Chemistry, pharmacy and materials laboratories need to dry samples that spoil in hot air. They need a benchtop vacuum drying oven: a heated chamber that the laboratory's own pump empties, so that water and solvents leave at low temperature. Users must see the samples while they dry, slide them out level, and let in air or inert gas before opening. They wipe the chamber with alcohol, and vapours must not attack it. A control fault must not let the heat run away.

The oven stands on a bench under a wall shelf and runs for whole working days. It is a mid-priced product: cost matters, but not before safety. The maker is a sheet-metal and welding shop. It can pay for a few small moulds but no press dies, and fitters assemble with hand tools.

| Need | Target or limit |
|---|---|
| Volume | 1,000 a year |
| Chamber | at least 22 litres |
| Sample levels | two, each 260 x 250 mm clear, 100 N spread load |
| Drying temperature | up to 220 °C |
| Pressure | 1.33 mbar within 10 minutes, with a 2 l/s pump |
| Accidental overpressure | 5 kPa at most |
| Strength at full vacuum, hot | factor 2 on the chamber, 4 on the window |
| Size, door shut, with handle and hose tails | 660 wide, 600 deep, 510 mm high |
| Mass | 40 kg |
| Force to shut and latch the door | 50 N at most |
| Door opening | at least 100° |
| Outside surfaces within reach | 60 °C at most |
| Supply | 230 V, at most 700 W, by a standard C13 lead |
| Hoses | 3/8 inch bore to the pump, 1/4 inch to the vent |
| Safety standards | IEC 61010-1 and 61010-2-010 |

# The design

**Holding back the atmosphere**

Full vacuum decides the chamber. At 0.101 MPa, a wall 300 mm wide carries several kilonewtons, and it carries them hot. I settle on an inside of 300 wide, 275 high and 300 mm deep, which is 24.6 litres after its rounded corners.

A plain wall would need about 9 mm of steel: as a fixed strip, 0.101 × 300² / (2 × 9²) is 56 MPa. That weighs 24 kg, over half the allowance. I use 2.5 mm stainless 304 with three hoops outside, each 4 x 25 mm. Liner and hoops weigh about 9.4 kg together. The widest clear panel is 83 mm, so its stress is 0.101 × 83² / (2 × 2.5²) = 56 MPa. Four upright bars, 4 x 30 mm, stiffen the back: 6.1 N/mm over 275 mm gives 57 N·m, and with their strip of wall (1,110 mm³) that is 52 MPa.

The liner is one strip, bent at four 25 mm corners and closed by one weld. The corners wipe clean, and heater studs are welded on outside, so no screw pierces the wall. Inside the chamber, vapour meets only 304, bare aluminium, glass and silicone.

**A door that need not be accurate**

Air presses on the pane with 0.101 × 333 × 308, about 10 kN. No latch worked by hand could squeeze a gasket like that, so the air must do it, and the door need only start the seal. A pane fixed in the door would depend on the welded door and its hinges being true. It would also be held shut against overpressure, and 5 kPa would already push with over 500 N.

So the sealing pane floats. Four springs of 1.6 mm wire are 5.9 mm compressed with the door shut and give 44 N each, 177 N in all. They fold back a 1.5 mm gasket lip. The vacuum then presses glass, gasket and a flat 10 mm rim together at about 1 MPa, and the hinges see none of it. Overpressure lifts the pane at about 2 kPa, since 177 N plus 45 N of further spring travel acts on 0.103 m². The pane can move back 4.3 mm.

The pane is 12 mm toughened glass. Supported near the rim's middle it sees 0.33 × 0.101 × 285² / 12² = 19 MPa. An 8 mm pane would see 42 MPa, and against a strength of about 120 MPa that misses the factor of 4. A separate 4 mm outer pane sits in a silicone surround, and a bright aluminium liner shields the door's face.

Left bare, the outer pane would reach about 95 °C at full heat. So a third pane, also 4 mm, stands on four studs 10 mm in front of the door's face. Room air rises through the gap, which is too narrow for a finger. A plain pane there would come to about 65 °C, over the limit, so its back has a hard heat-reflecting coating. The lifted handle swings over this pane. It stands 42 mm out from the door, which leaves 28 mm for fingers.

The gasket is moulded silicone, and it grows more than the steel when hot. A tongue in the rim's bore and a hook behind the rim keep it in place when the hot door opens. The tongue is notched where the shelves pass.

The keeper stands nearly twice as far from the hinge as the springs' middle, so it takes 177 × 212 / 407 = 92 N. A 12° ramp on the latch cam draws the door in 5 mm, and a flat then holds it without turning back. The keeper screws in or out to set the fit.

**Heat where there is no air to carry it**

Heated shelves would warm samples directly, but would need live wires through the vacuum wall and plugs at each shelf. I heat the walls from outside with six bought 100 W half-bands, 70 mm wide, in the three bays behind the hoops. Heat reaches the 1.5 mm aluminium shelves by radiation and through the rails, whose lower legs are 28 mm wide for that reason. The price is a shelf that lags the wall.

Ceramic fibre board, 30 mm thick, stands 10 mm off the chamber's walls, so the heaters lie in still air. Blanket would be lighter and leak less, but has to be wrapped by hand round hoops and terminals. Boards are sawn and routed, seat on the hoops and back bars by grooves, and are held by three steel bands. The heaters' terminal blocks stand out through windows in the left board, so the loom stays outside the insulation. The chamber's legs stand on 15 mm GPO-3 runners, which keep heat from the base.

The controller's ceiling is 250 °C, so 220 °C is not the end of its range. A separate manual-reset cut-out opens at 290 °C, and the controller's latching alarm contact is also in the heaters' circuit.

**One knob, and where to put it**

Two valves, for pump and vent, could both be left open and pump room air. One bought three-way ball valve cannot: upright it is shut, a quarter turn one way pumps, the other way vents. The smallest bore on the pump's way is the ball's, 6.5 mm. Lines are 10 x 1 mm stainless tube, ending in barbed tails of 9.53 and 6.35 mm.

Controls under the chamber would make a narrow oven. But 20 mm of feet, 110 mm for a 96 mm controller and the 420 mm door that the pane's guides need add up to 550 mm, over the 510 limit. They go at the left instead, in a bay 140 mm wide behind a steel partition. A side cover gives access to the bay.

**Making and building it**

At 1,000 a year, laser and press brake suit the cabinet: 1 mm shell, 1.5 mm base and 2 mm front frame, welded and powder coated. This asks for bend radii of one thickness and holes clear of the bends. Bars, pins and nozzles are sawn or turned. The gasket, surround and phenolic handle are pressed in simple moulds, and the knob is injection moulded. Controller, gauge, relay, valve, fittings, heaters and panes are bought.

The cabinet is welded and coated, then gets its feet, relay, terminals and runners. The chamber is welded, fitted with heaters, boarded and banded on the bench, and slides in from behind up to two stop screws. The control panel goes in from the front with its valve and pipes. Chamber pipe, port plate and sensors follow, then gasket, keeper and shelves. The door is hung by screwing in its two hinge pins, and the covers close last.

**Against the brief**

- Chamber: met, 24.6 litres. Each shelf has 288 x 279 mm flat.
- Shelf load: to be tested, hot and with the shelf partly drawn out. Fully home, and taken as a plain strip, the shelf sees 29 MPa from 100 N over a 244 mm span. Lips on the rails keep a drawn shelf level, but for 2 mm of play.
- Temperature: to be tested, mainly the shelf's lag.
- Pressure: to be tested. A perfect line would take 25 / 2 × ln(1013 / 1.33) = 83 s. I estimate five minutes through the real one.
- Overpressure: about 2 kPa by calculation, to be tested.
- Strength: met for the window, with a factor of 6. For the chamber, to be tested: 304 keeps about 120 MPa at 250 °C, a factor of 2.1 by hand sums, which is too close to 2 to rely on. If a fault takes the wall to 350 °C, the chamber falls just below 2. A 3 mm liner would bring its panels down to 39 MPa for 1.3 kg more. That change must be settled before release, and the hoops' own bending worked out.
- Size: met, 599 wide over the side screws, 543 deep and 460 mm high.
- Mass: missed. The parts add up to about 50 kg. The hooped chamber, thick pane and boards are the cause, and it is a lift for two. No cheap change sheds 10 kg, so the buyer must say before release whether 50 kg will do.
- Latching: I estimate 16 N oiled and 32 N dry for the turn, to be tested. The door must first be pushed to within the ramp's 5 mm. There the tilted pane still bears mainly near the hinges, so I estimate about 20 N at the spindle, also to be tested.
- Door: met. It opens to 218°, and the shelves already clear it at 90°.
- Outside surfaces: to be tested. At full heat about 600 W/m² reach the window's outer pane, which settles near 147 °C, or 420 K. There it gives 430 W/m² to the air in the gap and 0.15 × 5.67 × 10⁻⁸ × (420⁴ − 320⁴) = 175 W/m² to the coated front pane. Warm air adds some 60 W/m² to that pane, and its front sheds 10 W/m² per degree, so it stands 24 °C above the room: 49 °C in a room at 25 °C. I estimate 50 °C for the cabinet. Both, and the door's steel face, are to be tested.
- Supply: met, 600 W of heaters and a 5 W controller, through a C14 inlet.
- Hoses: met by the two tails.
- Vapours: not shown. Wiping with alcohol harms none of the materials, but some solvents swell silicone, and acids attack aluminium and the pipes' copper rings. The buyer must list what will be dried.
- View: to be tested. The window spans both shelves, but its outer pane is grey; if samples look too dark, it needs a lamp.
- Control fault: to be tested with the relay shorted. Alarm contact and cut-out must each stop the heat alone.
- Yearly volume: laser, brake and four small moulds suit it, but the shop's hours are not costed.
- Safety standards: to be tested. Cost: not costed.

One more weak spot: about 70 N down on the edge of the open door would tip the oven if it stood loose, so nobody should lean there. Two brackets of 3 mm steel, welded under the back of the base, therefore screw down to the bench before the oven is used. With 300 N on that edge their screws would hold (300 − 70) × 500 / 395 = 290 N. Even on one bracket, that is 290 × 25 / (40 × 3² / 6) = 121 MPa at the bend. Before release, the brackets and the hinges must be proved for someone leaning on that edge.

design.py (build123d, millimetres) builds the pieces and their assembly, and ends with product, the parts list, where each made piece names the folder of its shop programs. Its other words: bodies: what moves as one, the first standing still; joins: how the copies of a body hold; joints: a tree, each at 0 in the pose drawn; after: joints that move first; holds_by: the pair that keeps a setting, or hand, or load; flexible: thin and springy; stops: copies that meet at the end of a range; springs: their two ends; cables: drawn only; order: each copy with the way it comes from, and how far; show: about six seconds of the product at work; comes_out: pulls right out; in_place: wound, tied or threaded where it sits; carries: the load of its use; yearly: how many are made in a year; spec: the ratings, loads, sizes and flows of such a product; harnesses: wires and cables with their ends, holds and runs, cut to length. Part 1 of 3:

FILE: design.py
"""Benchtop vacuum drying oven: 25 litres, 600 W, two shelves, floating glass door, three-way valve."""
import math

from build123d import *


# Cabinet
CAB_W, CAB_H = 595, 440
CAB_D = 394
FOOT_H, FOOT_D, FOOT_TIP, FOOT_SEAT = 20, 32, 24, 5
FOOT_X, FOOT_Y = 250, (22, 359)
BRACKET_X, BRACKET_W, BRACKET_T, BRACKET_HOLE = 150, 40, 3, 18  # they hold the oven to the bench; their holes lie behind the cabinet
SHELL_T, FRAME_T, SHEET_T = 1, 2, 1.5
LIP, LIP_SCREW = 16, 9.5  # flanges at front and rear, and their screw line
MID_Z, FLOOR_Z = FOOT_H + CAB_H / 2, FOOT_H + SHEET_T
POST_W, POST_T, POST_H, KEEPER_POST_H = 30, 8, 404, 60
PARTITION_X = -156  # its face to the control bay
GROMMET_D, GROMMETS = 20, [(355, 285), (372, 240), (350, 105)]  # y, z, for heater leads, probe cable and capillary
HATCH_Y, HATCH_W, HATCH_H = 198, 320, 368  # opening in the left wall, to the control bay
PORT_PLATE_W, PORT_PLATE_H = 143, 185
VENT_L, VENT_W, VENT_PITCH, VENT_ROWS, VENT_Z = 40, 4, 12, 12, 345
PILOT, SUNK_HEAD, CLEAR = 2.7, 11.2, {3.5: 4, 4: 4.5, 5: 5.5, 6: 6.6, 8: 9, 10: 10.5}
CLINCH = {3: (4.2, 6.3, 1.5), 4: (5.4, 7.9, 2), 6: (8.7, 11, 4)}  # hole, body and height of the clinch nuts
ROOMY, TIGHT = 7, 0.03  # holes that take up welding errors; what a dowel's hole is reamed under size

# Chamber
CX = 63.5  # middle of chamber, door and window
ROOM_W, ROOM_H, ROOM_D, ROOM_R = 300, 275, 300, 25
WALL, PLATE_T, RIM_Y, RIM_W = 2.5, 4, -15, 10
BACK_Y, LINER_D = RIM_Y + ROOM_D, ROOM_D - PLATE_T
SIDE_X, ROOF_Z = ROOM_W / 2 + WALL, ROOM_H / 2 + WALL
RIB_H, RIB_PITCH = 25, 87
RIB_Y = [BACK_Y - k * RIB_PITCH for k in (3, 2, 1)]
BAR_H, BAR_X = 30, (-90, -30, 30, 90)  # upright on the back wall
LEG_W, LEG_H, LEG_FOOT, LEG_HOLE, LEG_Y = 30, 118, 24, 16, (35, 200)
RUNNER_W, RUNNER_H, RUNNER_L, RUNNER_Y = 20, 15, 380, 198
BOARD_T, BOARD_GAP, BOARD_HOLE = 30, 10, 23  # insulation, and the still air under it that clears the heaters' nuts
BOARD_X, BOARD_Z, BACK_BOARD_Y = SIDE_X + BOARD_GAP, ROOF_Z + BOARD_GAP, BACK_Y + WALL + BOARD_GAP
BOARD_FRONT, PACK_Y = FRAME_T + 0.5, BACK_BOARD_Y + BOARD_T + 10
GROOVE_W, HOUSING, RECESS_R, RUN_OUT = 6, 5, 6, 12  # grooves for ribs and bars; depth of the back board's housing
BAND_W, BAND_T, BAND_Y = 8, 0.3, (110, 180, 305)
SHELF_W, SHELF_D, SHELF_H, SHELF_PITCH = 294, 285, 16, 90
RAIL_W, RAIL_LIP, RAIL_GAP, RAIL_L, RAIL_Y = 28, 9, 18, 284, 137
PORT = (0, -105)  # on the back wall
STUB_D, STUB_L, STUB_SPIGOT, STUB_BORE = 20, 40, 14, 8
HEATER_W, HEATER_T, HEATER_GAP, HEATER_STUD_Z = 70, 3, 14, 22  # two halves behind each rib
POLE_Z, POLE_H, POLE_W, POLE_L, POLE_PITCH = 50, 43, 20, 14, 8  # each heater's two-pole terminal block stands outside the insulation
HEATER_Y = [y + (RIB_PITCH + PLATE_T) / 2 for y in RIB_Y]
POCKET_D, POCKET_WALL, POCKET_L, POCKET_Y = 8, 1, 130, 346  # for probe and limiter, between the rear heaters' ends
# Sections run outward from the opening and toward the user. The lip is drawn free: 95 N of the door's springs fold it
# 1.5 back, and full vacuum then squeezes the pad on the rim by 18%, at 1 MPa. Heat-stabilised silicone, 60 Shore A.
# Hot, it grows 3.5% more than the rim: a tongue in the rim's bore and a hook behind the rim keep it on its seat.
GASKET_PAD, GASKET_HOOK = 5, 4.5
TONGUE_T, TONGUE_L, TONGUE_TIGHT, SHELF_CLEAR = 2, 8, 0.3, 4
TONGUE = [(TONGUE_TIGHT - TONGUE_T, 3), (TONGUE_TIGHT - TONGUE_T, -TONGUE_L), (-0.5, -TONGUE_L), (TONGUE_TIGHT, 2 - TONGUE_L), (TONGUE_TIGHT, 0)]
GASKET = [*TONGUE, (RIM_W - 0.2, 0), (RIM_W - 0.2, -PLATE_T), (RIM_W - GASKET_HOOK, -PLATE_T), (RIM_W - GASKET_HOOK, -6),
          (RIM_W - 0.2, -7.5), (RIM_W - 0.2, -12), (RIM_W + 0.5, RIM_Y), (12.5, RIM_Y),
          (12.5, 3.8), (16.5, GASKET_PAD), (16.5, GASKET_PAD + 1.5), (RIM_W, GASKET_PAD), (1, GASKET_PAD)]

# Door
DOOR_W, DOOR_H = 458, 420
DOOR_Y, DOOR_D, DOOR_LIP, DOOR_LIP_END = -60, 48, 10, 64  # the lips end short of the corners, clear of the brake's punch
SHIELD_W, SHIELD_H, SHIELD_D = 434, 396, 16  # the door's liner
WINDOW_W, WINDOW_H, WINDOW_R = 239, 211, 30
SKIN_GROOVE, PANE_GROOVE, PANE_T, PANE_BACK = 3, 6.5, 4, 7.5
FRONT_PANE_W, FRONT_PANE_H, FRONT_GAP = 290, 262, 10  # air rises through the gap, and a finger stays out
PANE_STUD_X, PANE_STUD_Z, PANE_HOLE, PANE_LIP = 125, 108, 8, 2
SURROUND = [(0, 2.5), (0, -3.5), (PANE_GROOVE, -3.5), (PANE_GROOVE, -PANE_BACK), (3.5, -PANE_BACK), (3.5, -9.5), (9, -9.5),
            (9, -SHEET_T), (SKIN_GROOVE, -SHEET_T), (SKIN_GROOVE, 0), (9, 0), (9, 2.5)]
GLASS_W, GLASS_H, GLASS_T, GLASS_Y = 348, 340, 12, -26  # y of its middle
EDGE_T, EDGE_LAP, EDGE_GRIP = 2, 7, 15.4  # silicone channel, squeezed from 16
CARRIER_L, CARRIER_W, CARRIER_SCREWS = 320, 27, (-110, 0, 110)
GUIDE_X, GUIDE_Z, GUIDE_D, GUIDE_L, GUIDE_HOLE = 145, 185, 8, 25, 9.6
HAT_L, HAT_FOOT, HAT_H, HAT_Z = 356, 15, 17.5, 158
SPRING_D, SPRING_WIRE, SPRING_COILS, SPRING_FREE = 14, 1.6, 4, 24  # 44 N each
CROWN_Y = DOOR_Y + SHEET_T + HAT_H
SHIELD_Y = CROWN_Y + SHELL_T
SPRING_Y, STRIP_Y = SHIELD_Y + 1.6, GLASS_Y + EDGE_GRIP / 2
SPRING_L = STRIP_Y - FRAME_T - SPRING_Y
FLOAT = (round(SHIELD_Y - (STRIP_Y - EDGE_GRIP - FRAME_T), 1), round(SPRING_Y + GUIDE_L - STRIP_Y - FRAME_T, 1))

# Hinges
PIVOT_X, PIVOT_Y = 275, -42
OPEN, SWING = 110, 218  # the door as it is opened to load, and folded right back to its bracket
HINGE_T, HINGE_GAP, HINGE_LEFT, HINGE_NOSE = 5, 2, 32, 14
HINGE_RIGHT = {1: 18, -1: 10}  # upper, lower
HINGE_LEG, HINGE_SCREW_X, HINGE_SCREW_Z, HINGE_POST_X = 38, (-20, -2), 186, 264
PIN_D, PIN_L, PIN_M, PIN_SINK, PIN_AF, PIN_HEAD_T = 8, 16, 10, 11, 14, 2.5  # M10 x 1 under the head
PIN_NECK, PIN_RELIEF = 8.6, 1.2
BLOCK_W, BLOCK_D, BLOCK_AT = 30, 44, (0, 8)
HINGE_Z = DOOR_H / 2 + HINGE_GAP

# Latch; heights from the door's face
LATCH_X, LATCH_Z, LATCH_TURN = -145, 263, 90
HANDLE_W, HANDLE_L, HANDLE_T, NECK_W, NECK_H, NECK_GAP = 23, 128, 12, 22, 42, 2.5  # lifted, it leaves 28 for fingers before the front pane
BOSS_D, BOSS_L, BOSS_SPIGOT, BOSS_BORE = 37.8, 28, 21, 14  # welded to the door's face and to its flange
SPINDLE_D, COLLAR_D, SHANK_D, SHANK_L, SQUARE, TAIL_L = 12, 18, 14, 39, 8, 11
CAM_T, CAM_R, CAM_HUB, CAM_WAIST, CAM_W, CAM_Z = 4, 27.5, 17.5, 12.3, 17, -30.4
RAMP, RAMP_ARC, RAMP_FROM, RAMP_KNEE = 12, 60, 20, 2  # it draws the door in 5 over a sixth of a turn
LATCH_PIN_D, LATCH_PIN_R = 4, 15
KEEPER_R, KEEPER_ANGLE, KEEPER_HEAD, KEEPER_HEAD_T, KEEPER_L, KEEPER_THREAD = 34, -68, 22, 5, 42, 24
KEEPER_X = LATCH_X + KEEPER_R * math.cos(math.radians(KEEPER_ANGLE))
KEEPER_Z = LATCH_Z + KEEPER_R * math.sin(math.radians(KEEPER_ANGLE))

# Control panel; places are x, z
PANEL_X, PANEL_W, PANEL_H, PANEL_SEAM = -226, 118, 411, 1
PANEL_Y = FRAME_T - SHEET_T
PANEL_STUD_X, PANEL_STUD_Z, EAR = 40, 196, 33
BUTTON, GAUGE, CONTROLLER, VALVE = (-266, 363), (-209, 363), (-222, MID_Z), (-230, MID_Z + PORT[1])
GAUGE_D, GAUGE_CASE, GAUGE_DIAL, GAUGE_DEPTH = 69, 62, 59, 26
BEZEL, CONTROLLER_CUT, CONTROLLER_DEPTH, BEZEL_T, CLAMP_L = 96, 92, 80, 6, 10
SCREEN, KEY_STRIP, KEYS = (8.5, 81, 54), (-30, 81, 15), (-30, 0, 15, 30)  # height of the middle, width, height
KNOB_D, KNOB_H, GRIP_W, GRIP_H, KNOB_WALL, KNOB_Z = 42, 14, 11, 11, 2, 2.5

# Valve and pipes; heights from the panel's back
G14, G_PITCH = 13.157, 1.337
VALVE_W, VALVE_ARM, VALVE_TAP = 24, 30.5, 12  # each port's face lies VALVE_ARM from the ball
BALL_D, BALL_Z, BALL_PORT, BORE = 14, -25, 6.5, 7
VALVE_L = VALVE_ARM - BALL_Z
BONNET_M, BONNET_L = 20, 6
STEM_D, STEM_TOP, STEM_FLAT, FLAT_L = 8, 15, 3, 8
PIPE_D, PIPE_WALL, PIPE_R = 10, 1, 20
SOCKET, FITTING_L, ELBOW_H = 10, 26, 13  # pipes bottom at SOCKET from a fitting's origin
COPPER_T = 1.5  # rings that seal the parallel threads
TEE_Y, LOOP_Y, GAUGE_FITTING_Y = 160, 385, 45.5 + COPPER_T
NOZZLE_AF, NOZZLE_L, NOZZLE_THREAD, NOZZLE_HEX, NOZZLE_SOCKET, NOZZLE_Y = 17, 44, 20, 12, 8, CAB_D - 9
PUMP_END, VENT_END = (9.53, 7), (6.35, 4)  # tails for 3/8 and 1/4 inch hose, with their bores
BARBS, BARB_PITCH, BARB_H, BARB_LEAD = 3, 4.5, 0.5, 8  # a plain length leads the hose on
LINE_Z = VALVE_ARM + ELBOW_H
LINE_Y = FRAME_T - BALL_Z + SOCKET
LINE_L = NOZZLE_Y - NOZZLE_HEX + NOZZLE_SOCKET - LINE_Y
LINK_Y = FRAME_T + VALVE_L + COPPER_T + SOCKET
LINK_L = TEE_Y - SOCKET - LINK_Y
GAUGE_LEAN = 20  # the tee's branch leans past the vent pipe
GAUGE_OVER, GAUGE_UP = GAUGE[0] - VALVE[0], GAUGE[1] - VALVE[1]
CHAMBER_RUN = [(0, SOCKET, 0), (0, LOOP_Y - TEE_Y, 0), (CX - VALVE[0], LOOP_Y - TEE_Y, 0),
               (CX - VALVE[0], BACK_Y + STUB_L + COPPER_T + SOCKET - TEE_Y, 0)]
GAUGE_RUN = [Vector(0, 0, SOCKET).rotate(Axis.Y, GAUGE_LEAN), (GAUGE_OVER, 0, GAUGE_OVER / math.tan(math.radians(GAUGE_LEAN))),
             (GAUGE_OVER, 0, GAUGE_UP), (GAUGE_OVER, GAUGE_FITTING_Y + SOCKET - TEE_Y, GAUGE_UP)]

# Electrics, on the partition (y, z), the floor (x, y) or the front and back (x, z)
RELAY, RELAY_PITCH, STRIP, STRIP_PITCH, STRIP_POLES = (195, 330), 47.6, (278, 345), 10, 6
SINK_W, SINK_L, SINK_T, FIN_H, FIN_T, FIN_X = 84, 70, 4, 15, 2, (27, 34, 41)
TIE_HOLE, TIES = 4.8, [(290, 110), (325, 200), (325, 345), (240, 420), (140, 410), (115, 320), (280, 245), (170, 245), (150, 213)]
EARTHS = [(-258, 295), (-215, 255), (-135, 345), (-265, 190)]  # all earth studs are masked when the sheet is coated
PANEL_EARTH, PLATE_EARTH, COVER_EARTH, HATCH_EARTH, LEG_EARTH_Z = (-266, 315), (-195, 50), (-90, 75), (280, 100), 50
LIMITER, LIMITER_D = (-192, 88), 28
INLET, INLET_CUT, INLET_TAB_Y = (-258, 62), (27.5, 32), CAB_D + SHEET_T - 32  # x, z; IEC 60320 C14
TIE_H, STUD_FLANGE = 4.5, 0.8

UP, DOWN = (Align.CENTER, Align.CENTER, Align.MIN), (Align.CENTER, Align.CENTER, Align.MAX)
SIDES = (-1, 1)
FEET = [(s * FOOT_X, y) for y in FOOT_Y for s in SIDES]
LEGS = [(s, y) for y in LEG_Y for s in SIDES]
LEG_X = SIDE_X + RIB_H + WALL
RUNNER_X = LEG_X - LEG_HOLE
RUNNER_TAPS = (LEG_Y[0] - LEG_W / 2, RUNNER_Y + RUNNER_L / 2 - 12)  # the front screw stands proud, to stop and centre the chamber
PADS = [(CX + s * RUNNER_X, y) for s, y in LEGS]
RUNNER_SCREWS = [(CX + s * RUNNER_X, y) for y in RUNNER_TAPS for s in SIDES]
POCKETS = [CX + s * (SIDE_X + POCKET_D / 2) for s in SIDES]
GUIDES = [(CX + s * GUIDE_X, MID_Z + v * GUIDE_Z) for v in (1, -1) for s in SIDES]
PANE_STUDS = [(CX + s * PANE_STUD_X, MID_Z + v * PANE_STUD_Z) for v in (1, -1) for s in SIDES]
SHELF_Z = [MID_Z + (v * SHELF_PITCH - SHELF_H) / 2 for v in (1, -1)]
PANEL_STUDS = [(PANEL_X + s * PANEL_STUD_X, MID_Z + v * PANEL_STUD_Z) for v in SIDES for s in SIDES]
HINGE_SCREWS = [(PIVOT_X + x, MID_Z + v * HINGE_SCREW_Z) for v in (1, -1) for x in HINGE_SCREW_X]
RELAY_SCREWS = [(RELAY[0], RELAY[1] + s * RELAY_PITCH / 2) for s in SIDES]
STRIP_SCREWS = [(STRIP[0] + 2 * s * STRIP_PITCH, STRIP[1]) for s in SIDES]
HATCH_SCREWS = [(s * (HATCH_W + LIP) / 2, v * (HATCH_H + LIP) / 2) for v in (-1, 0, 1) for s in (-1, 0, 1) if s or v]
EDGE_X, LOW_Z, HIGH_Z = CAB_W / 2 - LIP_SCREW, FOOT_H + LIP_SCREW, FOOT_H + CAB_H - LIP_SCREW
TAB_X, TAB_Z = PARTITION_X + SHELL_T - LIP_SCREW, 185
PORT_SCREWS = [(-EDGE_X, 60), (-EDGE_X, TAB_Z), (TAB_X, LOW_Z), (TAB_X, TAB_Z)]
COVER_SCREWS = [(-EDGE_X, 225), (-265, HIGH_Z), (0, HIGH_Z), (265, HIGH_Z), (EDGE_X, MID_Z), (265, LOW_Z), (65, LOW_Z), (-135, LOW_Z)]


# ---------------------------------------------------------------- features used by several pieces

def front(x, y, z, turn=0):
    """The piece's z points to the user, its y up."""
    return Location((x, y, z), (90, 0, turn))


def rear(x, y, z):
    return Plane((x, y, z), (-1, 0, 0), (0, 1, 0)).location


def beside(way, x, y, z):
    """The piece's z points to the left (-1) or right (1), its y up."""
    return Plane((x, y, z), (0, way, 0), (way, 0, 0)).location


def upright(way, x, y, z):
    return Location((x, y, z), (90 - 90 * way, 0, 0))


def nearest(shapes, point):
    return min(shapes, key=lambda shape: (shape.center() - Vector(point)).length)


def folded(plane, points, t, width):
    """Bent sheet, centred on the plane: the metal lies left of the line through the points; inside radius t."""
    line = [Vector(p) for p in points]
    left = [(b - a).normalized().rotate(Axis.Z, 90) for a, b in zip(line, line[1:])]
    other = [p + (m + n) * (t / (1 + m.dot(n))) for p, m, n in zip(line, left[:1] + left, left + left[-1:])]
    with BuildPart() as sheet:
        with BuildSketch(plane) as section:
            Polygon(*line, *other[::-1], align=None)
            for p, q, m, n in zip(line[1:], other[1:], left, left[1:]):
                outside, inside = (p, q) if m.cross(n).Z > 0 else (q, p)
                fillet(nearest(section.vertices(), inside), t)
                fillet(nearest(section.vertices(), outside), 2 * t)
        extrude(amount=width / 2, both=True)
    return sheet.part


def turned(profile):
    """A round piece from its half section, as (radius, z)."""
    with BuildPart() as piece:
        with BuildSketch(Plane.XZ):
            Polygon(*profile, align=None)
        revolve(axis=Axis.Z)
    return piece.part


def ring(w, h, r, points, rounded=0):
    """A section carried round a rounded opening."""
    with BuildPart() as piece:
        with BuildSketch(Plane.XZ.shift_origin((w / 2, 0, 0))) as section:
            Polygon(*points, align=None)
            if rounded:
                fillet(section.vertices().group_by(Axis.Y)[-1], rounded)
        extrude(amount=h / 2 - r, dir=(0, 1, 0))
        revolve(piece.faces().sort_by(Axis.Y)[-1], Axis((w / 2 - r, h / 2 - r, 0), (0, 0, 1)), 90)
        extrude(piece.faces().sort_by(Axis.X)[0], w / 2 - r, dir=(-1, 0, 0))
        mirror(about=Plane.YZ)
        mirror(about=Plane.XZ)
    return piece.part


def tube(outer, inner, length):
    return turned([(inner / 2, 0), (outer / 2, 0), (outer / 2, length), (inner / 2, length)])


def hexagon(af, z, height):
    with BuildPart() as piece:
        with BuildSketch(Plane.XY.offset(z)):
            RegularPolygon(af / 2, 6, major_radius=False)
        extrude(amount=height)
    return piece.part


def plate(w, h, r, t):
    with BuildPart() as piece:
        with BuildSketch():
            RectangleRounded(w, h, r)
        extrude(amount=t)
    return piece.part


def round_room(by):
    """Width, height and corner radius of an outline that stands off the chamber's inside."""
    return ROOM_W + 2 * by, ROOM_H + 2 * by, ROOM_R + by


def lip_holes():
    """Stud holes in the front flanges and screw pilots in the rear ones, from the cabinet's lower front edge."""
    with BuildPart() as holes:
        for y, d, places in ((FRAME_T, ROOMY, PANEL_STUDS), (CAB_D, PILOT, COVER_SCREWS + PORT_SCREWS)):
            with Locations(*[(x, y, z - FOOT_H) for x, z in places]):
                Cylinder(d / 2, 3 * FRAME_T, rotation=(90, 0, 0))
    return holes.part


# ---------------------------------------------------------------- cabinet

def make_shell():
    t, w, middle = SHELL_T, CAB_W / 2, (FRAME_T + CAB_D) / 2
    with BuildPart() as shell:
        add(folded(Plane.XZ.offset(-middle), [(w, 0), (w, CAB_H), (-w, CAB_H), (-w, 0)], t, CAB_D - FRAME_T - 4 * t))
        side = folded(Plane.XY.offset(CAB_H / 2), [(w - LIP, FRAME_T), (w, FRAME_T), (w, CAB_D), (w - LIP, CAB_D)], t, CAB_H - 2 * LIP - 2)
        add(side)
        mirror(side, Plane.YZ)
        add(folded(Plane.YZ, [(CAB_D, CAB_H - LIP), (CAB_D, CAB_H), (FRAME_T, CAB_H), (FRAME_T, CAB_H - LIP)], t, CAB_W - 2 * LIP - 2))
        with Locations((PANEL_X, FRAME_T + t / 2, CAB_H - LIP)):
            Box(2 * PANEL_STUD_X + 20, t, EAR - LIP, align=DOWN)  # ear for the control panel
        add(lip_holes(), mode=Mode.SUBTRACT)
        with BuildSketch(Plane.YZ.offset(-w)), Locations((HATCH_Y, CAB_H / 2)):
            RectangleRounded(HATCH_W, HATCH_H, 10)
            with Locations(*HATCH_SCREWS):
                Circle(PILOT / 2)
        extrude(amount=t, mode=Mode.SUBTRACT)
    return shell.part


def make_side_cover():
    with BuildPart() as cover:
        add(plate(HATCH_W + 2 * LIP, HATCH_H + 2 * LIP, 6, SHELL_T))
        with Locations(*HATCH_SCREWS):
            Hole(CLEAR[3.5] / 2)
    return cover.part


def make_base():
    t, w, middle = SHEET_T, CAB_W / 2 - SHELL_T, (FRAME_T + CAB_D) / 2
    with BuildPart() as base:
        add(folded(Plane.XZ.offset(-middle), [(-w, LIP), (-w, 0), (w, 0), (w, LIP)], t, CAB_D - FRAME_T - 6 * t))
        add(folded(Plane.YZ, [(FRAME_T, LIP), (FRAME_T, 0), (CAB_D, 0), (CAB_D, LIP)], t, 2 * w - 6 * t))
        with Locations((PANEL_X, FRAME_T + t / 2, LIP)):
            Box(2 * PANEL_STUD_X + 20, t, EAR - LIP, align=UP)  # ear for the control panel
        add(lip_holes(), mode=Mode.SUBTRACT)
        for d, places in ((CLEAR[5], FEET + RUNNER_SCREWS), (ROOMY, PADS)):
            with Locations(*places):
                Hole(d / 2)
    return base.part


def make_bench_bracket():
    """Its origin is under the base, at the cabinet's back. It hangs 1 clear of the bench until it is screwed down."""
    t, low = BRACKET_T, 1 - FOOT_H
    with BuildPart() as bracket:
        add(folded(Plane.YZ, [(-45, -t), (-10, -t), (-10, low), (BRACKET_HOLE + 10, low)], t, BRACKET_W))
        with Locations((0, BRACKET_HOLE)):
            Hole(CLEAR[5] / 2)
    return bracket.part


def make_front_frame():
    with BuildPart() as frame:
        with BuildSketch():
            RectangleRounded(CAB_W, CAB_H, 2 * SHELL_T)
            with Locations((PANEL_X, 0)):
                RectangleRounded(PANEL_W + 2 * PANEL_SEAM, PANEL_H + 2 * PANEL_SEAM, 1, mode=Mode.SUBTRACT)
            with Locations((CX, 0)):
                RectangleRounded(*round_room(RIM_W + 1.5), mode=Mode.SUBTRACT)  # the chamber's rim comes through; the gasket covers the gap
            with Locations(*[(x, z - MID_Z) for x, z in HINGE_SCREWS]):
                Circle(CLEAR[5] / 2, mode=Mode.SUBTRACT)
            with Locations((KEEPER_X, KEEPER_Z - MID_Z)):
                Circle(CLEAR[8] / 2, mode=Mode.SUBTRACT)
        extrude(amount=FRAME_T)
    return frame.part


HINGE_POST_TAPS = [(x - HINGE_POST_X, z - MID_Z) for x, z in HINGE_SCREWS]
KEEPER_POST_TAPS = [(0, KEEPER_Z - MID_Z)]


def make_post(thread, places, length):
    with BuildPart() as post:
        Box(POST_W, length, POST_T, align=DOWN)
        with Locations(*places):
            Hole(thread / 2)
    return post.part


def make_partition():
    """Its origin is on the floor, below the front of the cabinet."""
    t, top, near, far = SHELL_T, FOOT_H + CAB_H - SHELL_T, 7, CAB_D - 5
    with BuildPart() as wall:
        add(folded(Plane.XZ.offset(-(near + far) / 2), [(t - LIP, FLOOR_Z), (t, FLOOR_Z), (t, top), (t - LIP, top)], t, far - near))
        add(folded(Plane.XY.offset(TAB_Z), [(t, far - 5), (t, CAB_D), (t - LIP, CAB_D)], t, 30))  # tab for the port plate
        with Locations((t / 2, (FRAME_T + near) / 2, MID_Z)):
            Box(t, near - FRAME_T, POST_H)  # welded to the front frame, it takes the latch's pull
        with Locations((TAB_X - PARTITION_X, CAB_D, TAB_Z)):
            Cylinder(PILOT / 2, 3 * t, rotation=(90, 0, 0), mode=Mode.SUBTRACT)
        with BuildSketch(Plane.YZ):
            for d, places in ((GROMMET_D, GROMMETS), (TIE_HOLE, TIES), (CLINCH[4][0], RELAY_SCREWS), (CLINCH[3][0], STRIP_SCREWS)):
                with Locations(*places):
                    Circle(d / 2)
            with Locations((far, VALVE[1])):
                SlotCenterToCenter(2 * (far - LOOP_Y), PIPE_D + 6)  # notch for the chamber pipe
        extrude(amount=t, mode=Mode.SUBTRACT)
    return wall.part


def make_rear_cover():
    with BuildPart() as cover:
        with BuildSketch() as blank:
            Rectangle(CAB_W, CAB_H)
            with Locations((-CAB_W / 2, -CAB_H / 2)):
                Rectangle(2 * PORT_PLATE_W + 1, 2 * PORT_PLATE_H + 1, mode=Mode.SUBTRACT)
            fillet(blank.vertices(), 2 * SHELL_T)
            with Locations(*[(x, z - MID_Z) for x, z in COVER_SCREWS]):
                Circle(CLEAR[3.5] / 2, mode=Mode.SUBTRACT)
            with Locations((PANEL_X, VENT_Z - MID_Z)), GridLocations(VENT_L + 10, VENT_PITCH, 2, VENT_ROWS):
                SlotOverall(VENT_L, VENT_W, mode=Mode.SUBTRACT)
        extrude(amount=SHELL_T)
    return cover.part


def make_port_plate():
    """Its origin is on the floor, below the middle of the cabinet."""
    with BuildPart() as piece:
        with BuildSketch():
            with Locations(((PORT_PLATE_W - CAB_W) / 2, FOOT_H + PORT_PLATE_H / 2)):
                RectangleRounded(PORT_PLATE_W, PORT_PLATE_H, 2 * SHELL_T)
            with Locations(*PORT_SCREWS):
                Circle(CLEAR[3.5] / 2, mode=Mode.SUBTRACT)
            with Locations(VALVE):
                with GridLocations(0, 2 * LINE_Z, 1, 2):
                    Circle(6.25, mode=Mode.SUBTRACT)
                with GridLocations(VENT_L + 10, VENT_PITCH, 2, 4):
                    SlotOverall(VENT_L, VENT_W, mode=Mode.SUBTRACT)  # cool air comes in here
            with Locations(LIMITER):
                Circle(CLEAR[10] / 2, mode=Mode.SUBTRACT)
            with Locations(INLET):
                RectangleRounded(*INLET_CUT, 2, mode=Mode.SUBTRACT)
        extrude(amount=SHEET_T)
    return piece.part


def make_control_panel():
    t, w = SHEET_T, PANEL_W / 2
    with BuildPart() as panel:
        with BuildSketch():
            with Locations((-t, 0)):
                RectangleRounded(PANEL_W - 2 * t, PANEL_H, 2)
        extrude(amount=-t)
        add(folded(Plane.XZ, [(w, -LIP), (w, 0), (w - 5, 0)], t, CAB_H - 2 * EAR - 4))  # stiffens the free edge
        with BuildSketch(), Locations((-PANEL_X, -MID_Z)):
            for place, d in ((BUTTON, 16.2), (GAUGE, GAUGE_CASE + 1), (VALVE, BONNET_M + 0.5)):
                with Locations(place):
                    Circle(d / 2)
            with Locations(CONTROLLER):
                Rectangle(CONTROLLER_CUT, CONTROLLER_CUT)  # IEC 61554 cut-out for a 96 x 96 front
        extrude(amount=-t, mode=Mode.SUBTRACT)
    return panel.part


SINK_SECTION = [(SINK_W / 2, 0)] + [p for x in FIN_X[::-1] for p in (
    (x + FIN_T / 2, SINK_T), (x + FIN_T / 2, SINK_T + FIN_H), (x - FIN_T / 2, SINK_T + FIN_H), (x - FIN_T / 2, SINK_T))][1:]
SINK_SECTION += [(-x, y) for x, y in SINK_SECTION[::-1]]


def make_heat_sink():
    with BuildPart() as sink:
        with BuildSketch():
            Polygon(*SINK_SECTION, align=None)
        extrude(amount=SINK_L / 2, both=True)
        with Locations(Plane.XZ), GridLocations(0, RELAY_PITCH, 1, 2):
            Hole(CLEAR[4] / 2)
    return sink.part


# ---------------------------------------------------------------- chamber

def hoop(inner, outer, length):
    """A ring round the chamber, between two distances from its inside."""
    with BuildPart() as piece:
        with BuildSketch():
            RectangleRounded(*round_room(outer))
            RectangleRounded(*round_room(inner), mode=Mode.SUBTRACT)
        extrude(amount=length)
    return piece.part


def make_liner():
    return hoop(0, WALL, LINER_D)


def make_rim():
    """The flat seat of the door gasket."""
    return hoop(0, RIM_W, PLATE_T)


def make_back_wall():
    with BuildPart() as wall:
        add(plate(*round_room(WALL), WALL))
        with Locations(PORT):
            Hole(STUB_SPIGOT / 2 + 0.1)
    return wall.part


def make_back_bar():
    with BuildPart() as bar:
        Box(PLATE_T, ROOM_H, BAR_H, align=UP)
    return bar.part


def make_rib():
    """Half a hoop."""
    with BuildPart() as rib:
        add(hoop(WALL, WALL + RIB_H, PLATE_T))
        split(bisect_by=Plane.ZX)
    return rib.part


def make_leg():
    with BuildPart() as leg:
        add(folded(Plane.XZ, [(0, LEG_H), (0, 0), (LEG_FOOT, 0)], WALL, LEG_W))
        with Locations((LEG_HOLE, 0)):
            Hole(ROOMY / 2)
            with GridLocations(0, LEG_W, 1, 2):
                Hole(CLEAR[5] / 2)  # notches for the stop screw, on either hand
    return leg.part


def make_runner():
    """The chamber slides in on two of these, which keep its heat from the base."""
    with BuildPart() as runner:
        Box(RUNNER_W, RUNNER_L, RUNNER_H, align=UP)
        for d, places in ((ROOMY, LEG_Y), (5, RUNNER_TAPS)):
            with Locations(*[(0, y - RUNNER_Y) for y in places]):
                Hole(d / 2)
    return runner.part


def make_sensor_pocket():
    return tube(POCKET_D, POCKET_D - 2 * POCKET_WALL, POCKET_L)


def make_rail():
    """The wide leg carries heat to the shelf; the lip keeps a drawn shelf from tipping."""
    t = SHEET_T
    return folded(Plane.XZ, [(RAIL_LIP, RAIL_GAP + t), (0, RAIL_GAP + t), (0, -t), (RAIL_W, -t)], t, RAIL_L)


def make_shelf():
    with BuildPart() as shelf:
        for plane, half, width in ((Plane.XZ, SHELF_W / 2, SHELF_D), (Plane.YZ, SHELF_D / 2, SHELF_W)):
            add(folded(plane, [(-half, SHELF_H), (-half, 0), (half, 0), (half, SHELF_H)], SHEET_T, width - 6 * SHEET_T))
    return shelf.part


G14_DRILL, STUB_TAP, STUB_DRILL = 11.8, 15, 18
STUB = [(STUB_SPIGOT / 2, 0), (STUB_SPIGOT / 2, WALL), (STUB_D / 2, WALL), (STUB_D / 2, STUB_L - 0.5), (STUB_D / 2 - 0.5, STUB_L)]


def make_stub():
    with BuildPart() as stub:
        add(turned([(STUB_BORE / 2, 0), *STUB, (STUB_BORE / 2, STUB_L)]))
        with Locations((0, 0, STUB_L)):
            CounterBoreHole(G14_DRILL / 2, G14 / 2, STUB_TAP, STUB_DRILL)  # G1/4, ISO 228
    return stub.part


def make_gasket():
    with BuildPart() as gasket:
        add(ring(*round_room(0), GASKET))
        with GridLocations(0, SHELF_PITCH, 1, 2):  # the tongue is notched for the shelves
            Box(SHELF_W + 2 * SHELF_CLEAR, SHELF_H + 2 * SHELF_CLEAR, 3 * TONGUE_L, mode=Mode.SUBTRACT)
    return gasket.part


# Places from the chamber's axis, in the plane of the cabinet's front
HEATER_STUDS = [*[upright(v, 0, y, v * ROOF_Z) for v in (1, -1) for y in HEATER_Y],
                *[beside(s, s * SIDE_X, y, v * HEATER_STUD_Z) for s in SIDES for v in (1, -1) for y in HEATER_Y]]
HEATER_BLOCKS = [beside(-1, -SIDE_X - HEATER_T, y, v * POLE_Z) for v in (1, -1) for y in HEATER_Y]


# ---------------------------------------------------------------- insulation

def wall_grooves(half):
    """A wall's board seats on the ribs, and houses the back board's edge."""
    across = (-half - RUN_OUT, half + RUN_OUT)
    ribs = [(across, [y + (PLATE_T + s * GROOVE_W) / 2 for s in SIDES], RIB_H - BOARD_GAP) for y in RIB_Y]
    return [*ribs, (across, (BACK_BOARD_Y - 1, BACK_BOARD_Y + BOARD_T), HOUSING)]


def leg_recesses(way):
    across = (-way * (BOARD_Z + BOARD_T + RUN_OUT), way * (FLOOR_Z + RUNNER_H + LEG_H + RECESS_R - MID_Z))
    return [(across, [y + s * (LEG_W / 2 + 1) for s in SIDES], LEG_X - BOARD_X + 0.5) for y in LEG_Y]


# Each board: its spans in x and y; its recesses, as two spans and a depth; its holes
HINGE_NOTCH = ((-BOARD_X - BOARD_T - RUN_OUT, CX - HINGE_POST_X + POST_W / 2 + 3), (-RUN_OUT, FRAME_T + POST_T + 3), BOARD_T)
KEEPER_NOTCH = ([s * (KEEPER_POST_H / 2 + 3) for s in SIDES], (-RUN_OUT, FRAME_T + POST_T + 5), BOARD_T)
POLE_WINDOWS = [([v * POLE_Z + s * (POLE_L / 2 + 1) for s in SIDES], [y + s * (POLE_W / 2 + 1) for s in SIDES], BOARD_T) for v in SIDES for y in HEATER_Y]
BAR_GROOVES = [([x + s * GROOVE_W / 2 for s in SIDES], [s * (ROOM_H / 2 + GROOVE_W) for s in SIDES], BAR_H - BOARD_GAP) for x in BAR_X]
POCKET_NOTCHES = [((s * (SIDE_X + POCKET_D / 2 - RECESS_R), s * (BOARD_X + RUN_OUT)), (-RECESS_R, RECESS_R), BOARD_T) for s in SIDES]
FLOOR_BOARD = ((-BOARD_X, BOARD_X), (BOARD_FRONT, PACK_Y), wall_grooves(BOARD_X), [])
ROOF_BOARD = ((-BOARD_X - BOARD_T, BOARD_X + BOARD_T), (BOARD_FRONT, PACK_Y), [*wall_grooves(BOARD_X), HINGE_NOTCH], [])
LEFT_BOARD = ((-BOARD_Z, BOARD_Z + BOARD_T), (BOARD_FRONT, PACK_Y), [*wall_grooves(BOARD_Z), *leg_recesses(-1), KEEPER_NOTCH, *POLE_WINDOWS], [])
RIGHT_BOARD = ((-BOARD_Z - BOARD_T, BOARD_Z), (BOARD_FRONT + POST_T, PACK_Y), [*wall_grooves(BOARD_Z), *leg_recesses(1)], [])
BACK_BOARD = (*[[s * (half + HOUSING - 1) for s in SIDES] for half in (BOARD_X, BOARD_Z)], BAR_GROOVES + POCKET_NOTCHES, [PORT])


def make_board(across, along, recesses, holes):
    """The face toward the chamber is on z = 0."""
    with BuildPart() as board:
        with Locations((sum(across) / 2, sum(along) / 2)):
            Box(across[1] - across[0], along[1] - along[0], BOARD_T, align=DOWN)
        for (x0, x1), (y0, y1), depth in recesses:
            w, h = abs(x1 - x0), abs(y1 - y0)
            with BuildSketch(), Locations(((x0 + x1) / 2, (y0 + y1) / 2)):
                if min(w, h) > 2 * RECESS_R:
                    RectangleRounded(w, h, RECESS_R)
                else:
                    SlotOverall(max(w, h), min(w, h), rotation=90 * (h > w))
            extrude(amount=-depth, mode=Mode.SUBTRACT)
        for place in holes:
            with Locations(place):
                Hole(BOARD_HOLE / 2)
    return board.part


def make_band():
    w, h = 2 * (BOARD_X + BOARD_T), 2 * (BOARD_Z + BOARD_T)
    with BuildPart() as band:
        with BuildSketch():
            RectangleRounded(w + 2 * BAND_T, h + 2 * BAND_T, BAND_T)
            Rectangle(w, h, mode=Mode.SUBTRACT)
        extrude(amount=BAND_W)
        with Locations((0, h / 2 + 2, BAND_W / 2)):
            Box(10, 4, BAND_W + 1.5)  # ball lock
    return band.part


# ---------------------------------------------------------------- door

def make_door_pan():
    """Its face is on z = 0, with the flanges below."""
    t, w, h = SHEET_T, DOOR_W / 2, DOOR_H / 2
    with BuildPart() as pan:
        for plane, half, width in ((Plane.XZ, w, DOOR_H), (Plane.YZ, h, DOOR_W)):
            add(folded(plane, [(half, -DOOR_D), (half, 0), (-half, 0), (-half, -DOOR_D)], t, width - 4 * t))
        with Locations((0, 0, -DOOR_D)):  # the flanges run on to close the corners
            with GridLocations(0, DOOR_H - t, 1, 2):
                Box(DOOR_W - 2 * t - 0.4, t, DOOR_D - 3 * t, align=UP)
            with GridLocations(DOOR_W - t, 0, 2, 1):
                Box(t, DOOR_H, DOOR_D - 3 * t, align=UP)
        for plane, half, length in ((Plane.XZ, w, DOOR_H - 2 * DOOR_LIP_END), (Plane.YZ, h, DOOR_W - 2 * DOOR_LIP_END)):  # their edges are turned in, between reliefs
            with Locations(plane), Locations((0, -DOOR_D)):
                Box(2 * half, 6 * t, length + 2 * t, mode=Mode.SUBTRACT)
            with PolarLocations(0, 2):
                add(folded(plane, [(half - DOOR_LIP, -DOOR_D), (half, -DOOR_D), (half, DOOR_LIP - DOOR_D)], t, length))
        with Locations((-w, LATCH_Z - MID_Z, -DOOR_D)):
            Box(2 * DOOR_LIP, 2 * CAM_R, 6 * t, mode=Mode.SUBTRACT)  # way in for the cam
        with BuildSketch():
            RectangleRounded(WINDOW_W + 2 * SKIN_GROOVE, WINDOW_H + 2 * SKIN_GROOVE, WINDOW_R + SKIN_GROOVE)
            with Locations((LATCH_X - CX, LATCH_Z - MID_Z)):
                Circle(BOSS_SPIGOT / 2 + 0.1)
        extrude(amount=-t, mode=Mode.SUBTRACT)
        with BuildSketch(Plane((PIVOT_X - CX, 0, DOOR_Y - PIVOT_Y), (1, 0, 0), (0, 1, 0))):
            Circle(PIN_D / 2 + 1.25)
        extrude(amount=h, both=True, mode=Mode.SUBTRACT)
    return pan.part


def make_door_stiffener():
    """With the pan's face and flange it makes a box. Its origin is behind the middle of the face."""
    t, edge = SHEET_T, DOOR_H / 2 - 2 * SHEET_T
    with BuildPart() as hat:
        add(folded(Plane.YZ, [(HAT_Z - HAT_FOOT, -t), (HAT_Z, -t), (HAT_Z, -HAT_H), (edge, -HAT_H), (edge, -HAT_H - HAT_FOOT)], t, HAT_L))
        with Locations(*[(s * GUIDE_X, GUIDE_Z) for s in SIDES]):
            Hole(CLINCH[6][0] / 2)
    return hat.part


def make_door_liner():
    """Bright sheet that closes the door and shields its face from the hot glass."""
    w = SHIELD_W / 2
    with BuildPart() as liner:
        add(folded(Plane.XZ, [(-w, SHIELD_D), (-w, 0), (w, 0), (w, SHIELD_D)], SHELL_T, SHIELD_H))
        with BuildSketch():
            RectangleRounded(WINDOW_W + 2 * PANE_GROOVE, WINDOW_H + 2 * PANE_GROOVE, WINDOW_R + PANE_GROOVE)
            with GridLocations(2 * GUIDE_X, 2 * GUIDE_Z, 2, 2):
                Circle(ROOMY / 2)
            with Locations((LATCH_X - CX, LATCH_Z - MID_Z)):
                RectangleRounded(BOSS_D + 10, BOSS_D + 10, 8)
        extrude(amount=SHIELD_D, mode=Mode.SUBTRACT)
    return liner.part


def make_hinge_block():
    with BuildPart() as block:
        with BuildSketch():
            with Locations(BLOCK_AT):
                RectangleRounded(BLOCK_W, BLOCK_D, 3)
            Circle(PIN_D / 2 + 1, mode=Mode.SUBTRACT)  # H7 seat of the bush
        extrude(amount=HINGE_T / 2, both=True)
    return block.part


def make_hinge(way):
    """The upper (1) or lower (-1) bracket. Its origin is on the pin, on the face toward the door."""
    width, back = HINGE_LEFT + HINGE_RIGHT[way], -PIVOT_Y
    with BuildPart() as hinge:
        add(folded(Plane.YZ.offset(width / 2 - HINGE_LEFT), [(back, -HINGE_LEG), (back, HINGE_T), (-HINGE_NOSE, HINGE_T)], HINGE_T, width))
        fillet(hinge.edges().filter_by(Axis.Z).group_by(Axis.Y)[0], 4)
        with Locations((0, 0, HINGE_T)):
            CounterSinkHole(PIN_M / 2, PIN_SINK / 2, HINGE_T, 90)
        with Locations(Plane.XZ.offset(HINGE_T - back)), Locations(*[(x, HINGE_SCREW_Z - HINGE_Z) for x in HINGE_SCREW_X]):
            CounterSinkHole(CLEAR[5] / 2, SUNK_HEAD / 2, counter_sink_angle=90)
        if way < 0:
            mirror(about=Plane.XY, mode=Mode.REPLACE)
    return hinge.part


HINGE_PIN = [(PIN_D / 2 - 0.8, -PIN_L), (PIN_D / 2 - 0.03, 1.5 - PIN_L), (PIN_D / 2 - 0.03, -HINGE_T), (PIN_M / 2 - 0.5, 0.2 - HINGE_T),
             (PIN_M / 2, 0.7 - HINGE_T), (PIN_M / 2, 0)]


def solid_round(outline):
    return turned([(0, outline[0][1]), *outline, (0, outline[-1][1])])


def make_hinge_pin():
    """It is screwed into its bracket until the head seats, with a spanner from the side."""
    with BuildPart() as pin:
        add(solid_round(HINGE_PIN))
        add(tube(PIN_AF, PIN_NECK, -PIN_RELIEF), mode=Mode.SUBTRACT)
        add(hexagon(PIN_AF, 0, PIN_HEAD_T))
    return pin.part


def make_window_surround():
    return ring(WINDOW_W, WINDOW_H, WINDOW_R, SURROUND, rounded=2)


def make_front_pane():
    with BuildPart() as pane:
        add(plate(FRONT_PANE_W, FRONT_PANE_H, 8, PANE_T))
        with GridLocations(2 * PANE_STUD_X, 2 * PANE_STUD_Z, 2, 2):
            Hole(PANE_HOLE / 2)
    return pane.part


def make_pane_bush():
    """With a washer in front, it keeps the front pane off its studs, spacers and nuts. Its origin is on the pane's back."""
    r, lip, bore = PANE_HOLE / 2, PANE_LIP, 2.2
    return turned([(bore, -lip), (r + 2.5, -lip), (r + 2.5, 0), (r, 0), (r, PANE_T), (bore, PANE_T)])


EDGE_SECTION = [(-EDGE_LAP, GLASS_T / 2), (0, GLASS_T / 2), (0, -GLASS_T / 2), (-EDGE_LAP, -GLASS_T / 2), (-EDGE_LAP, -GLASS_T / 2 - EDGE_T),
                (EDGE_T, -GLASS_T / 2 - EDGE_T), (EDGE_T, GLASS_T / 2), (0, GLASS_T / 2 + EDGE_T), (-EDGE_LAP, GLASS_T / 2 + EDGE_T)]
CARRIER_LINE = GUIDE_Z - GLASS_H / 2


def make_edge_pad():
    """Pad, carrier and strip share an origin: the middle of the glass's edge."""
    with BuildPart() as pad:
        with BuildSketch(Plane.YZ):
            Polygon(*EDGE_SECTION, align=None)
        extrude(amount=CARRIER_L / 2, both=True)
    return pad.part


def make_glass_carrier():
    g = EDGE_GRIP / 2
    with BuildPart() as carrier:
        add(folded(Plane.YZ, [(-EDGE_LAP, g), (EDGE_T, g), (EDGE_T, -g), (CARRIER_W, -g)], FRAME_T, CARRIER_L))
        with Locations(*[(s * GUIDE_X, CARRIER_LINE) for s in SIDES]):
            Hole(GUIDE_HOLE / 2)
        with Locations(*[(x, CARRIER_LINE) for x in CARRIER_SCREWS]):
            Hole(CLEAR[4] / 2)
    return carrier.part


def make_clamp_strip():
    with BuildPart() as strip:
        with BuildSketch(Plane.XY.offset(-EDGE_GRIP / 2)):
            with Locations((0, (CARRIER_W - EDGE_LAP) / 2)):
                RectangleRounded(CARRIER_L, CARRIER_W + EDGE_LAP, 2)
            with Locations(*[(s * GUIDE_X, CARRIER_LINE) for s in SIDES]):
                Circle(GUIDE_HOLE / 2, mode=Mode.SUBTRACT)
            with Locations(*[(x, CARRIER_LINE) for x in CARRIER_SCREWS]):
                Circle(CLEAR[4] / 2, mode=Mode.SUBTRACT)
        extrude(amount=-FRAME_T)
    return strip.part


def make_spring():
    return tube(SPRING_D, SPRING_D - 2 * SPRING_WIRE, SPRING_L)


# ---------------------------------------------------------------- latch

BOSS = [(BOSS_D / 2 - 0.5, -BOSS_L), (BOSS_D / 2, 0.5 - BOSS_L), (BOSS_D / 2, -SHEET_T - 2), (BOSS_D / 2 - 2, -SHEET_T),
        (BOSS_SPIGOT / 2, -SHEET_T), (BOSS_SPIGOT / 2, 0)]
LATCH_PIN_DEPTH = 13


def make_latch_boss():
    with BuildPart() as boss:
        add(solid_round(BOSS))
        Hole(BOSS_BORE / 2)
        with Locations((-LATCH_PIN_R, 0, -BOSS_L)):
            Cylinder((LATCH_PIN_D - TIGHT) / 2, LATCH_PIN_DEPTH, align=UP, mode=Mode.SUBTRACT)
    return boss.part


DRIVE_Z = CAM_Z - CAM_T + 0.5
SPINDLE = [(2.3, DRIVE_Z - TAIL_L), (3, DRIVE_Z - TAIL_L + 0.7), (3, DRIVE_Z), (SPINDLE_D / 2 - 0.03, DRIVE_Z),
           (SPINDLE_D / 2 - 0.03, 1), (COLLAR_D / 2, 1), (COLLAR_D / 2, NECK_GAP),
           (SHANK_D / 2, NECK_GAP), (SHANK_D / 2, SHANK_L), (SHANK_D / 2 - 1, SHANK_L + 1)]


def make_spindle():
    """The thick end is knurled, and the handle is moulded over it."""
    with BuildPart() as spindle:
        add(solid_round(SPINDLE))
        with Locations((0, 0, CAM_Z)), PolarLocations(SQUARE / 2 + 2, 4):
            Box(4, SPINDLE_D, CAM_T, align=DOWN, mode=Mode.SUBTRACT)  # square that drives the cam
    return spindle.part


def make_handle():
    with BuildPart() as handle:
        with BuildSketch(Plane.XY.offset(NECK_H)), Locations((0, (HANDLE_W - HANDLE_L) / 2)):
            RectangleRounded(HANDLE_W, HANDLE_L, 2)
        extrude(amount=HANDLE_T, taper=1.5)
        fillet(handle.edges().group_by(Axis.Z)[-1], 1.2)
        with BuildSketch(Plane.XY.offset(NECK_H)):
            RectangleRounded(NECK_W, NECK_W, 2)
        extrude(amount=NECK_GAP - NECK_H, taper=1.2)
        add(make_spindle(), mode=Mode.SUBTRACT)
    return handle.part


def make_latch_cam():
    """The arm points along x; the ramp leads as it turns clockwise."""
    root = Vector(RAMP_KNEE, 0) + Vector(-RAMP_KNEE, 0).rotate(Axis.Z, RAMP)
    with BuildPart() as cam:
        add(folded(Plane.YZ.offset((RAMP_FROM + CAM_R) / 2), [(2 * RAMP_KNEE, 0), (RAMP_KNEE, 0), (root.X, root.Y)], CAM_T, CAM_R - RAMP_FROM))
        with BuildSketch(Plane(Location((0, root.X, root.Y), (RAMP, 0, 0)))):
            Polygon((0, 0), (2 * CAM_R, 0), Vector(2 * CAM_R, 0).rotate(Axis.Z, -RAMP_ARC), align=None)
            Circle(CAM_R, mode=Mode.INTERSECT)
            Circle(RAMP_FROM, mode=Mode.SUBTRACT)
        extrude(amount=-CAM_T)
        with BuildSketch():
            Polygon((0, 2 * RAMP_KNEE), (CAM_R, 2 * RAMP_KNEE), (CAM_R - 3, CAM_W), (0, CAM_W), align=None)
            Circle(CAM_HUB)
            with Locations((LATCH_PIN_D / 2, -LATCH_PIN_D / 2)):  # two shoulders for the stop pin, a quarter turn apart
                Rectangle(CAM_R, CAM_R, align=(Align.MAX, Align.MIN), mode=Mode.SUBTRACT)
            Circle(CAM_WAIST)
            Rectangle(SQUARE + 0.3, SQUARE + 0.3, mode=Mode.SUBTRACT)
        extrude(amount=-CAM_T)
    return cam.part


KEEPER = [(3.1, -KEEPER_L), (4, 0.9 - KEEPER_L), (4, 0), (KEEPER_HEAD / 2 - 0.8, 0), (KEEPER_HEAD / 2, 0.8),
          (KEEPER_HEAD / 2, KEEPER_HEAD_T - 0.8), (KEEPER_HEAD / 2 - 0.8, KEEPER_HEAD_T)]
KEEPER_SLOT = 2


def make_keeper():
    """Screwed in or out, it sets how tightly the door shuts."""
    with BuildPart() as keeper:
        add(solid_round(KEEPER))
        with Locations((0, 0, KEEPER_HEAD_T)):
            Box(KEEPER_HEAD, KEEPER_SLOT, KEEPER_SLOT, align=DOWN, mode=Mode.SUBTRACT)
    return keeper.part


# ---------------------------------------------------------------- knob and pipes

def make_knob():
    wall, r, top = KNOB_WALL, KNOB_D / 2, KNOB_H + GRIP_H
    seat = STEM_TOP - KNOB_Z
    with BuildPart() as knob:
        with BuildSketch(Plane.XZ) as side:
            Polygon((0, 0), (r, 0), (r, KNOB_H), (GRIP_W / 2, KNOB_H), (GRIP_W / 2 - 1, top), (0, top), align=None)
            fillet(nearest(side.vertices(), (GRIP_W / 2, KNOB_H)), 3)
            fillet(nearest(side.vertices(), (GRIP_W / 2, top)), 2)
            mirror(about=Plane.YZ)
        extrude(amount=r, both=True)
        add(solid_round([(r, 0), (r - 0.5, KNOB_H - 2), (r - 1.5, KNOB_H - 0.2), (r - 2.5, top - 1.5), (r - 4.5, top + 0.5)]), mode=Mode.INTERSECT)
        add(turned([(0, 0), (r - wall, 0), (r - wall - 0.6, KNOB_H - wall), (6.2, KNOB_H - wall), (6, seat - FLAT_L), (0, seat - FLAT_L)]), mode=Mode.SUBTRACT)
        for y, length in ((-11.5, 10.4), (0, 4.8), (11.5, 10.4)):  # the grip is cored out
            for z, less in ((KNOB_H - wall, 0), (top - wall, 1.5)):
                with BuildSketch(Plane((0, y, z))):
                    RectangleRounded(GRIP_W - 2 * wall - less, length - less / 3, 2)
            loft(mode=Mode.SUBTRACT)
        for z, bore in ((seat - FLAT_L, STEM_D / 2 + 0.03), (seat, STEM_D / 2 - 0.05)):  # D bore, tight on the stem's knurled end
            with BuildSketch(Plane.XY.offset(z)):
                Circle(bore)
                with Locations((0, STEM_FLAT + 1 + bore - STEM_D / 2)):
                    Rectangle(STEM_D, 2, mode=Mode.SUBTRACT)
        loft(mode=Mode.SUBTRACT)
    return knob.part


def make_straight_pipe(length):
    return tube(PIPE_D, PIPE_D - 2 * PIPE_WALL, length)


def make_bent_pipe(run):
    """Its origin is the middle of the tee."""
    with BuildPart() as pipe:
        with BuildLine():
            FilletPolyline(*run, radius=PIPE_R)
        with BuildSketch(Plane(run[0], z_dir=Vector(run[1]) - Vector(run[0]))):
            Circle(PIPE_D / 2)
            Circle(PIPE_D / 2 - PIPE_WALL, mode=Mode.SUBTRACT)
        sweep()
    return pipe.part


NOZZLE_SHANK = [(6, 0), (6, NOZZLE_THREAD - 0.6), (5.4, NOZZLE_THREAD)]


def hose_tail(d):
    r, roots = d / 2, [NOZZLE_L - BARB_LEAD - k * BARB_PITCH for k in range(BARBS, 0, -1)]
    barbs = [point for z in roots for point in ((r, z), (r + BARB_H, z + BARB_H))]
    return [(r, NOZZLE_THREAD), *barbs, (r, NOZZLE_L - BARB_LEAD), (r, NOZZLE_L - 0.5), (r - 0.3, NOZZLE_L)]

def make_nozzle(d, bore):
    """A barbed bulkhead nozzle, M12 x 1. Two nuts take up errors in length."""
    with BuildPart() as nozzle:
        add(solid_round(NOZZLE_SHANK + hose_tail(d)))
        add(hexagon(NOZZLE_AF, 0, -NOZZLE_HEX))
        Hole(bore / 2)
        with Locations((0, 0, -NOZZLE_HEX)):
            Cylinder(PIPE_D / 2 + 0.05, NOZZLE_SOCKET, align=UP, mode=Mode.SUBTRACT)
    return nozzle.part


# ---------------------------------------------------------------- bought: standard parts

def make_screw(d, length, head, high, kind):
    """kind: button or sunk, with a hexagon socket; pan, with a cross recess."""
    r, h = d / 2, head / 2
    crown = {"button": [(r, 0), (h, 0), (h, 0.15 * high), (0.8 * h, 0.6 * high), (0.45 * h, high)],
             "pan": [(r, 0), (h, 0), (h, 0.45 * high), (0.65 * h, high)],
             "sunk": [(r, -high), (h, 0)]}[kind]
    with BuildPart() as screw:
        add(solid_round([(0.8 * r, -length), (r, 0.2 * r - length), *crown]))
        with BuildSketch(Plane.XY.offset(crown[-1][1])):
            if kind == "pan":
                Rectangle(d, d / 4)
                Rectangle(d / 4, d)
            else:
                RegularPolygon(0.3 * d, 6, major_radius=False)
        extrude(amount=-0.6 * high, mode=Mode.SUBTRACT)
    return screw.part


def make_nut(d, af, high, flange=0):
    with BuildPart() as nut:
        add(hexagon(af, 0, high))
        if flange:
            Cylinder(flange / 2, 1, align=UP)
        Hole(d / 2)
    return nut.part


def make_clinch_nut(d):
    hole, body, high = CLINCH[d]
    return turned([(d / 2, -0.9), (hole / 2, -0.9), (hole / 2, 0), (body / 2, 0), (body / 2, high), (d / 2, high)])


def make_stud(d, length, flange):
    return solid_round([(flange / 2, 0), (flange / 2, STUD_FLANGE), (d / 2, STUD_FLANGE), (d / 2, length)])


def make_dowel(d, length):
    return solid_round([(0.4 * d, 0), (d / 2, 0.1 * d), (d / 2, length - 0.1 * d), (0.4 * d, length)])
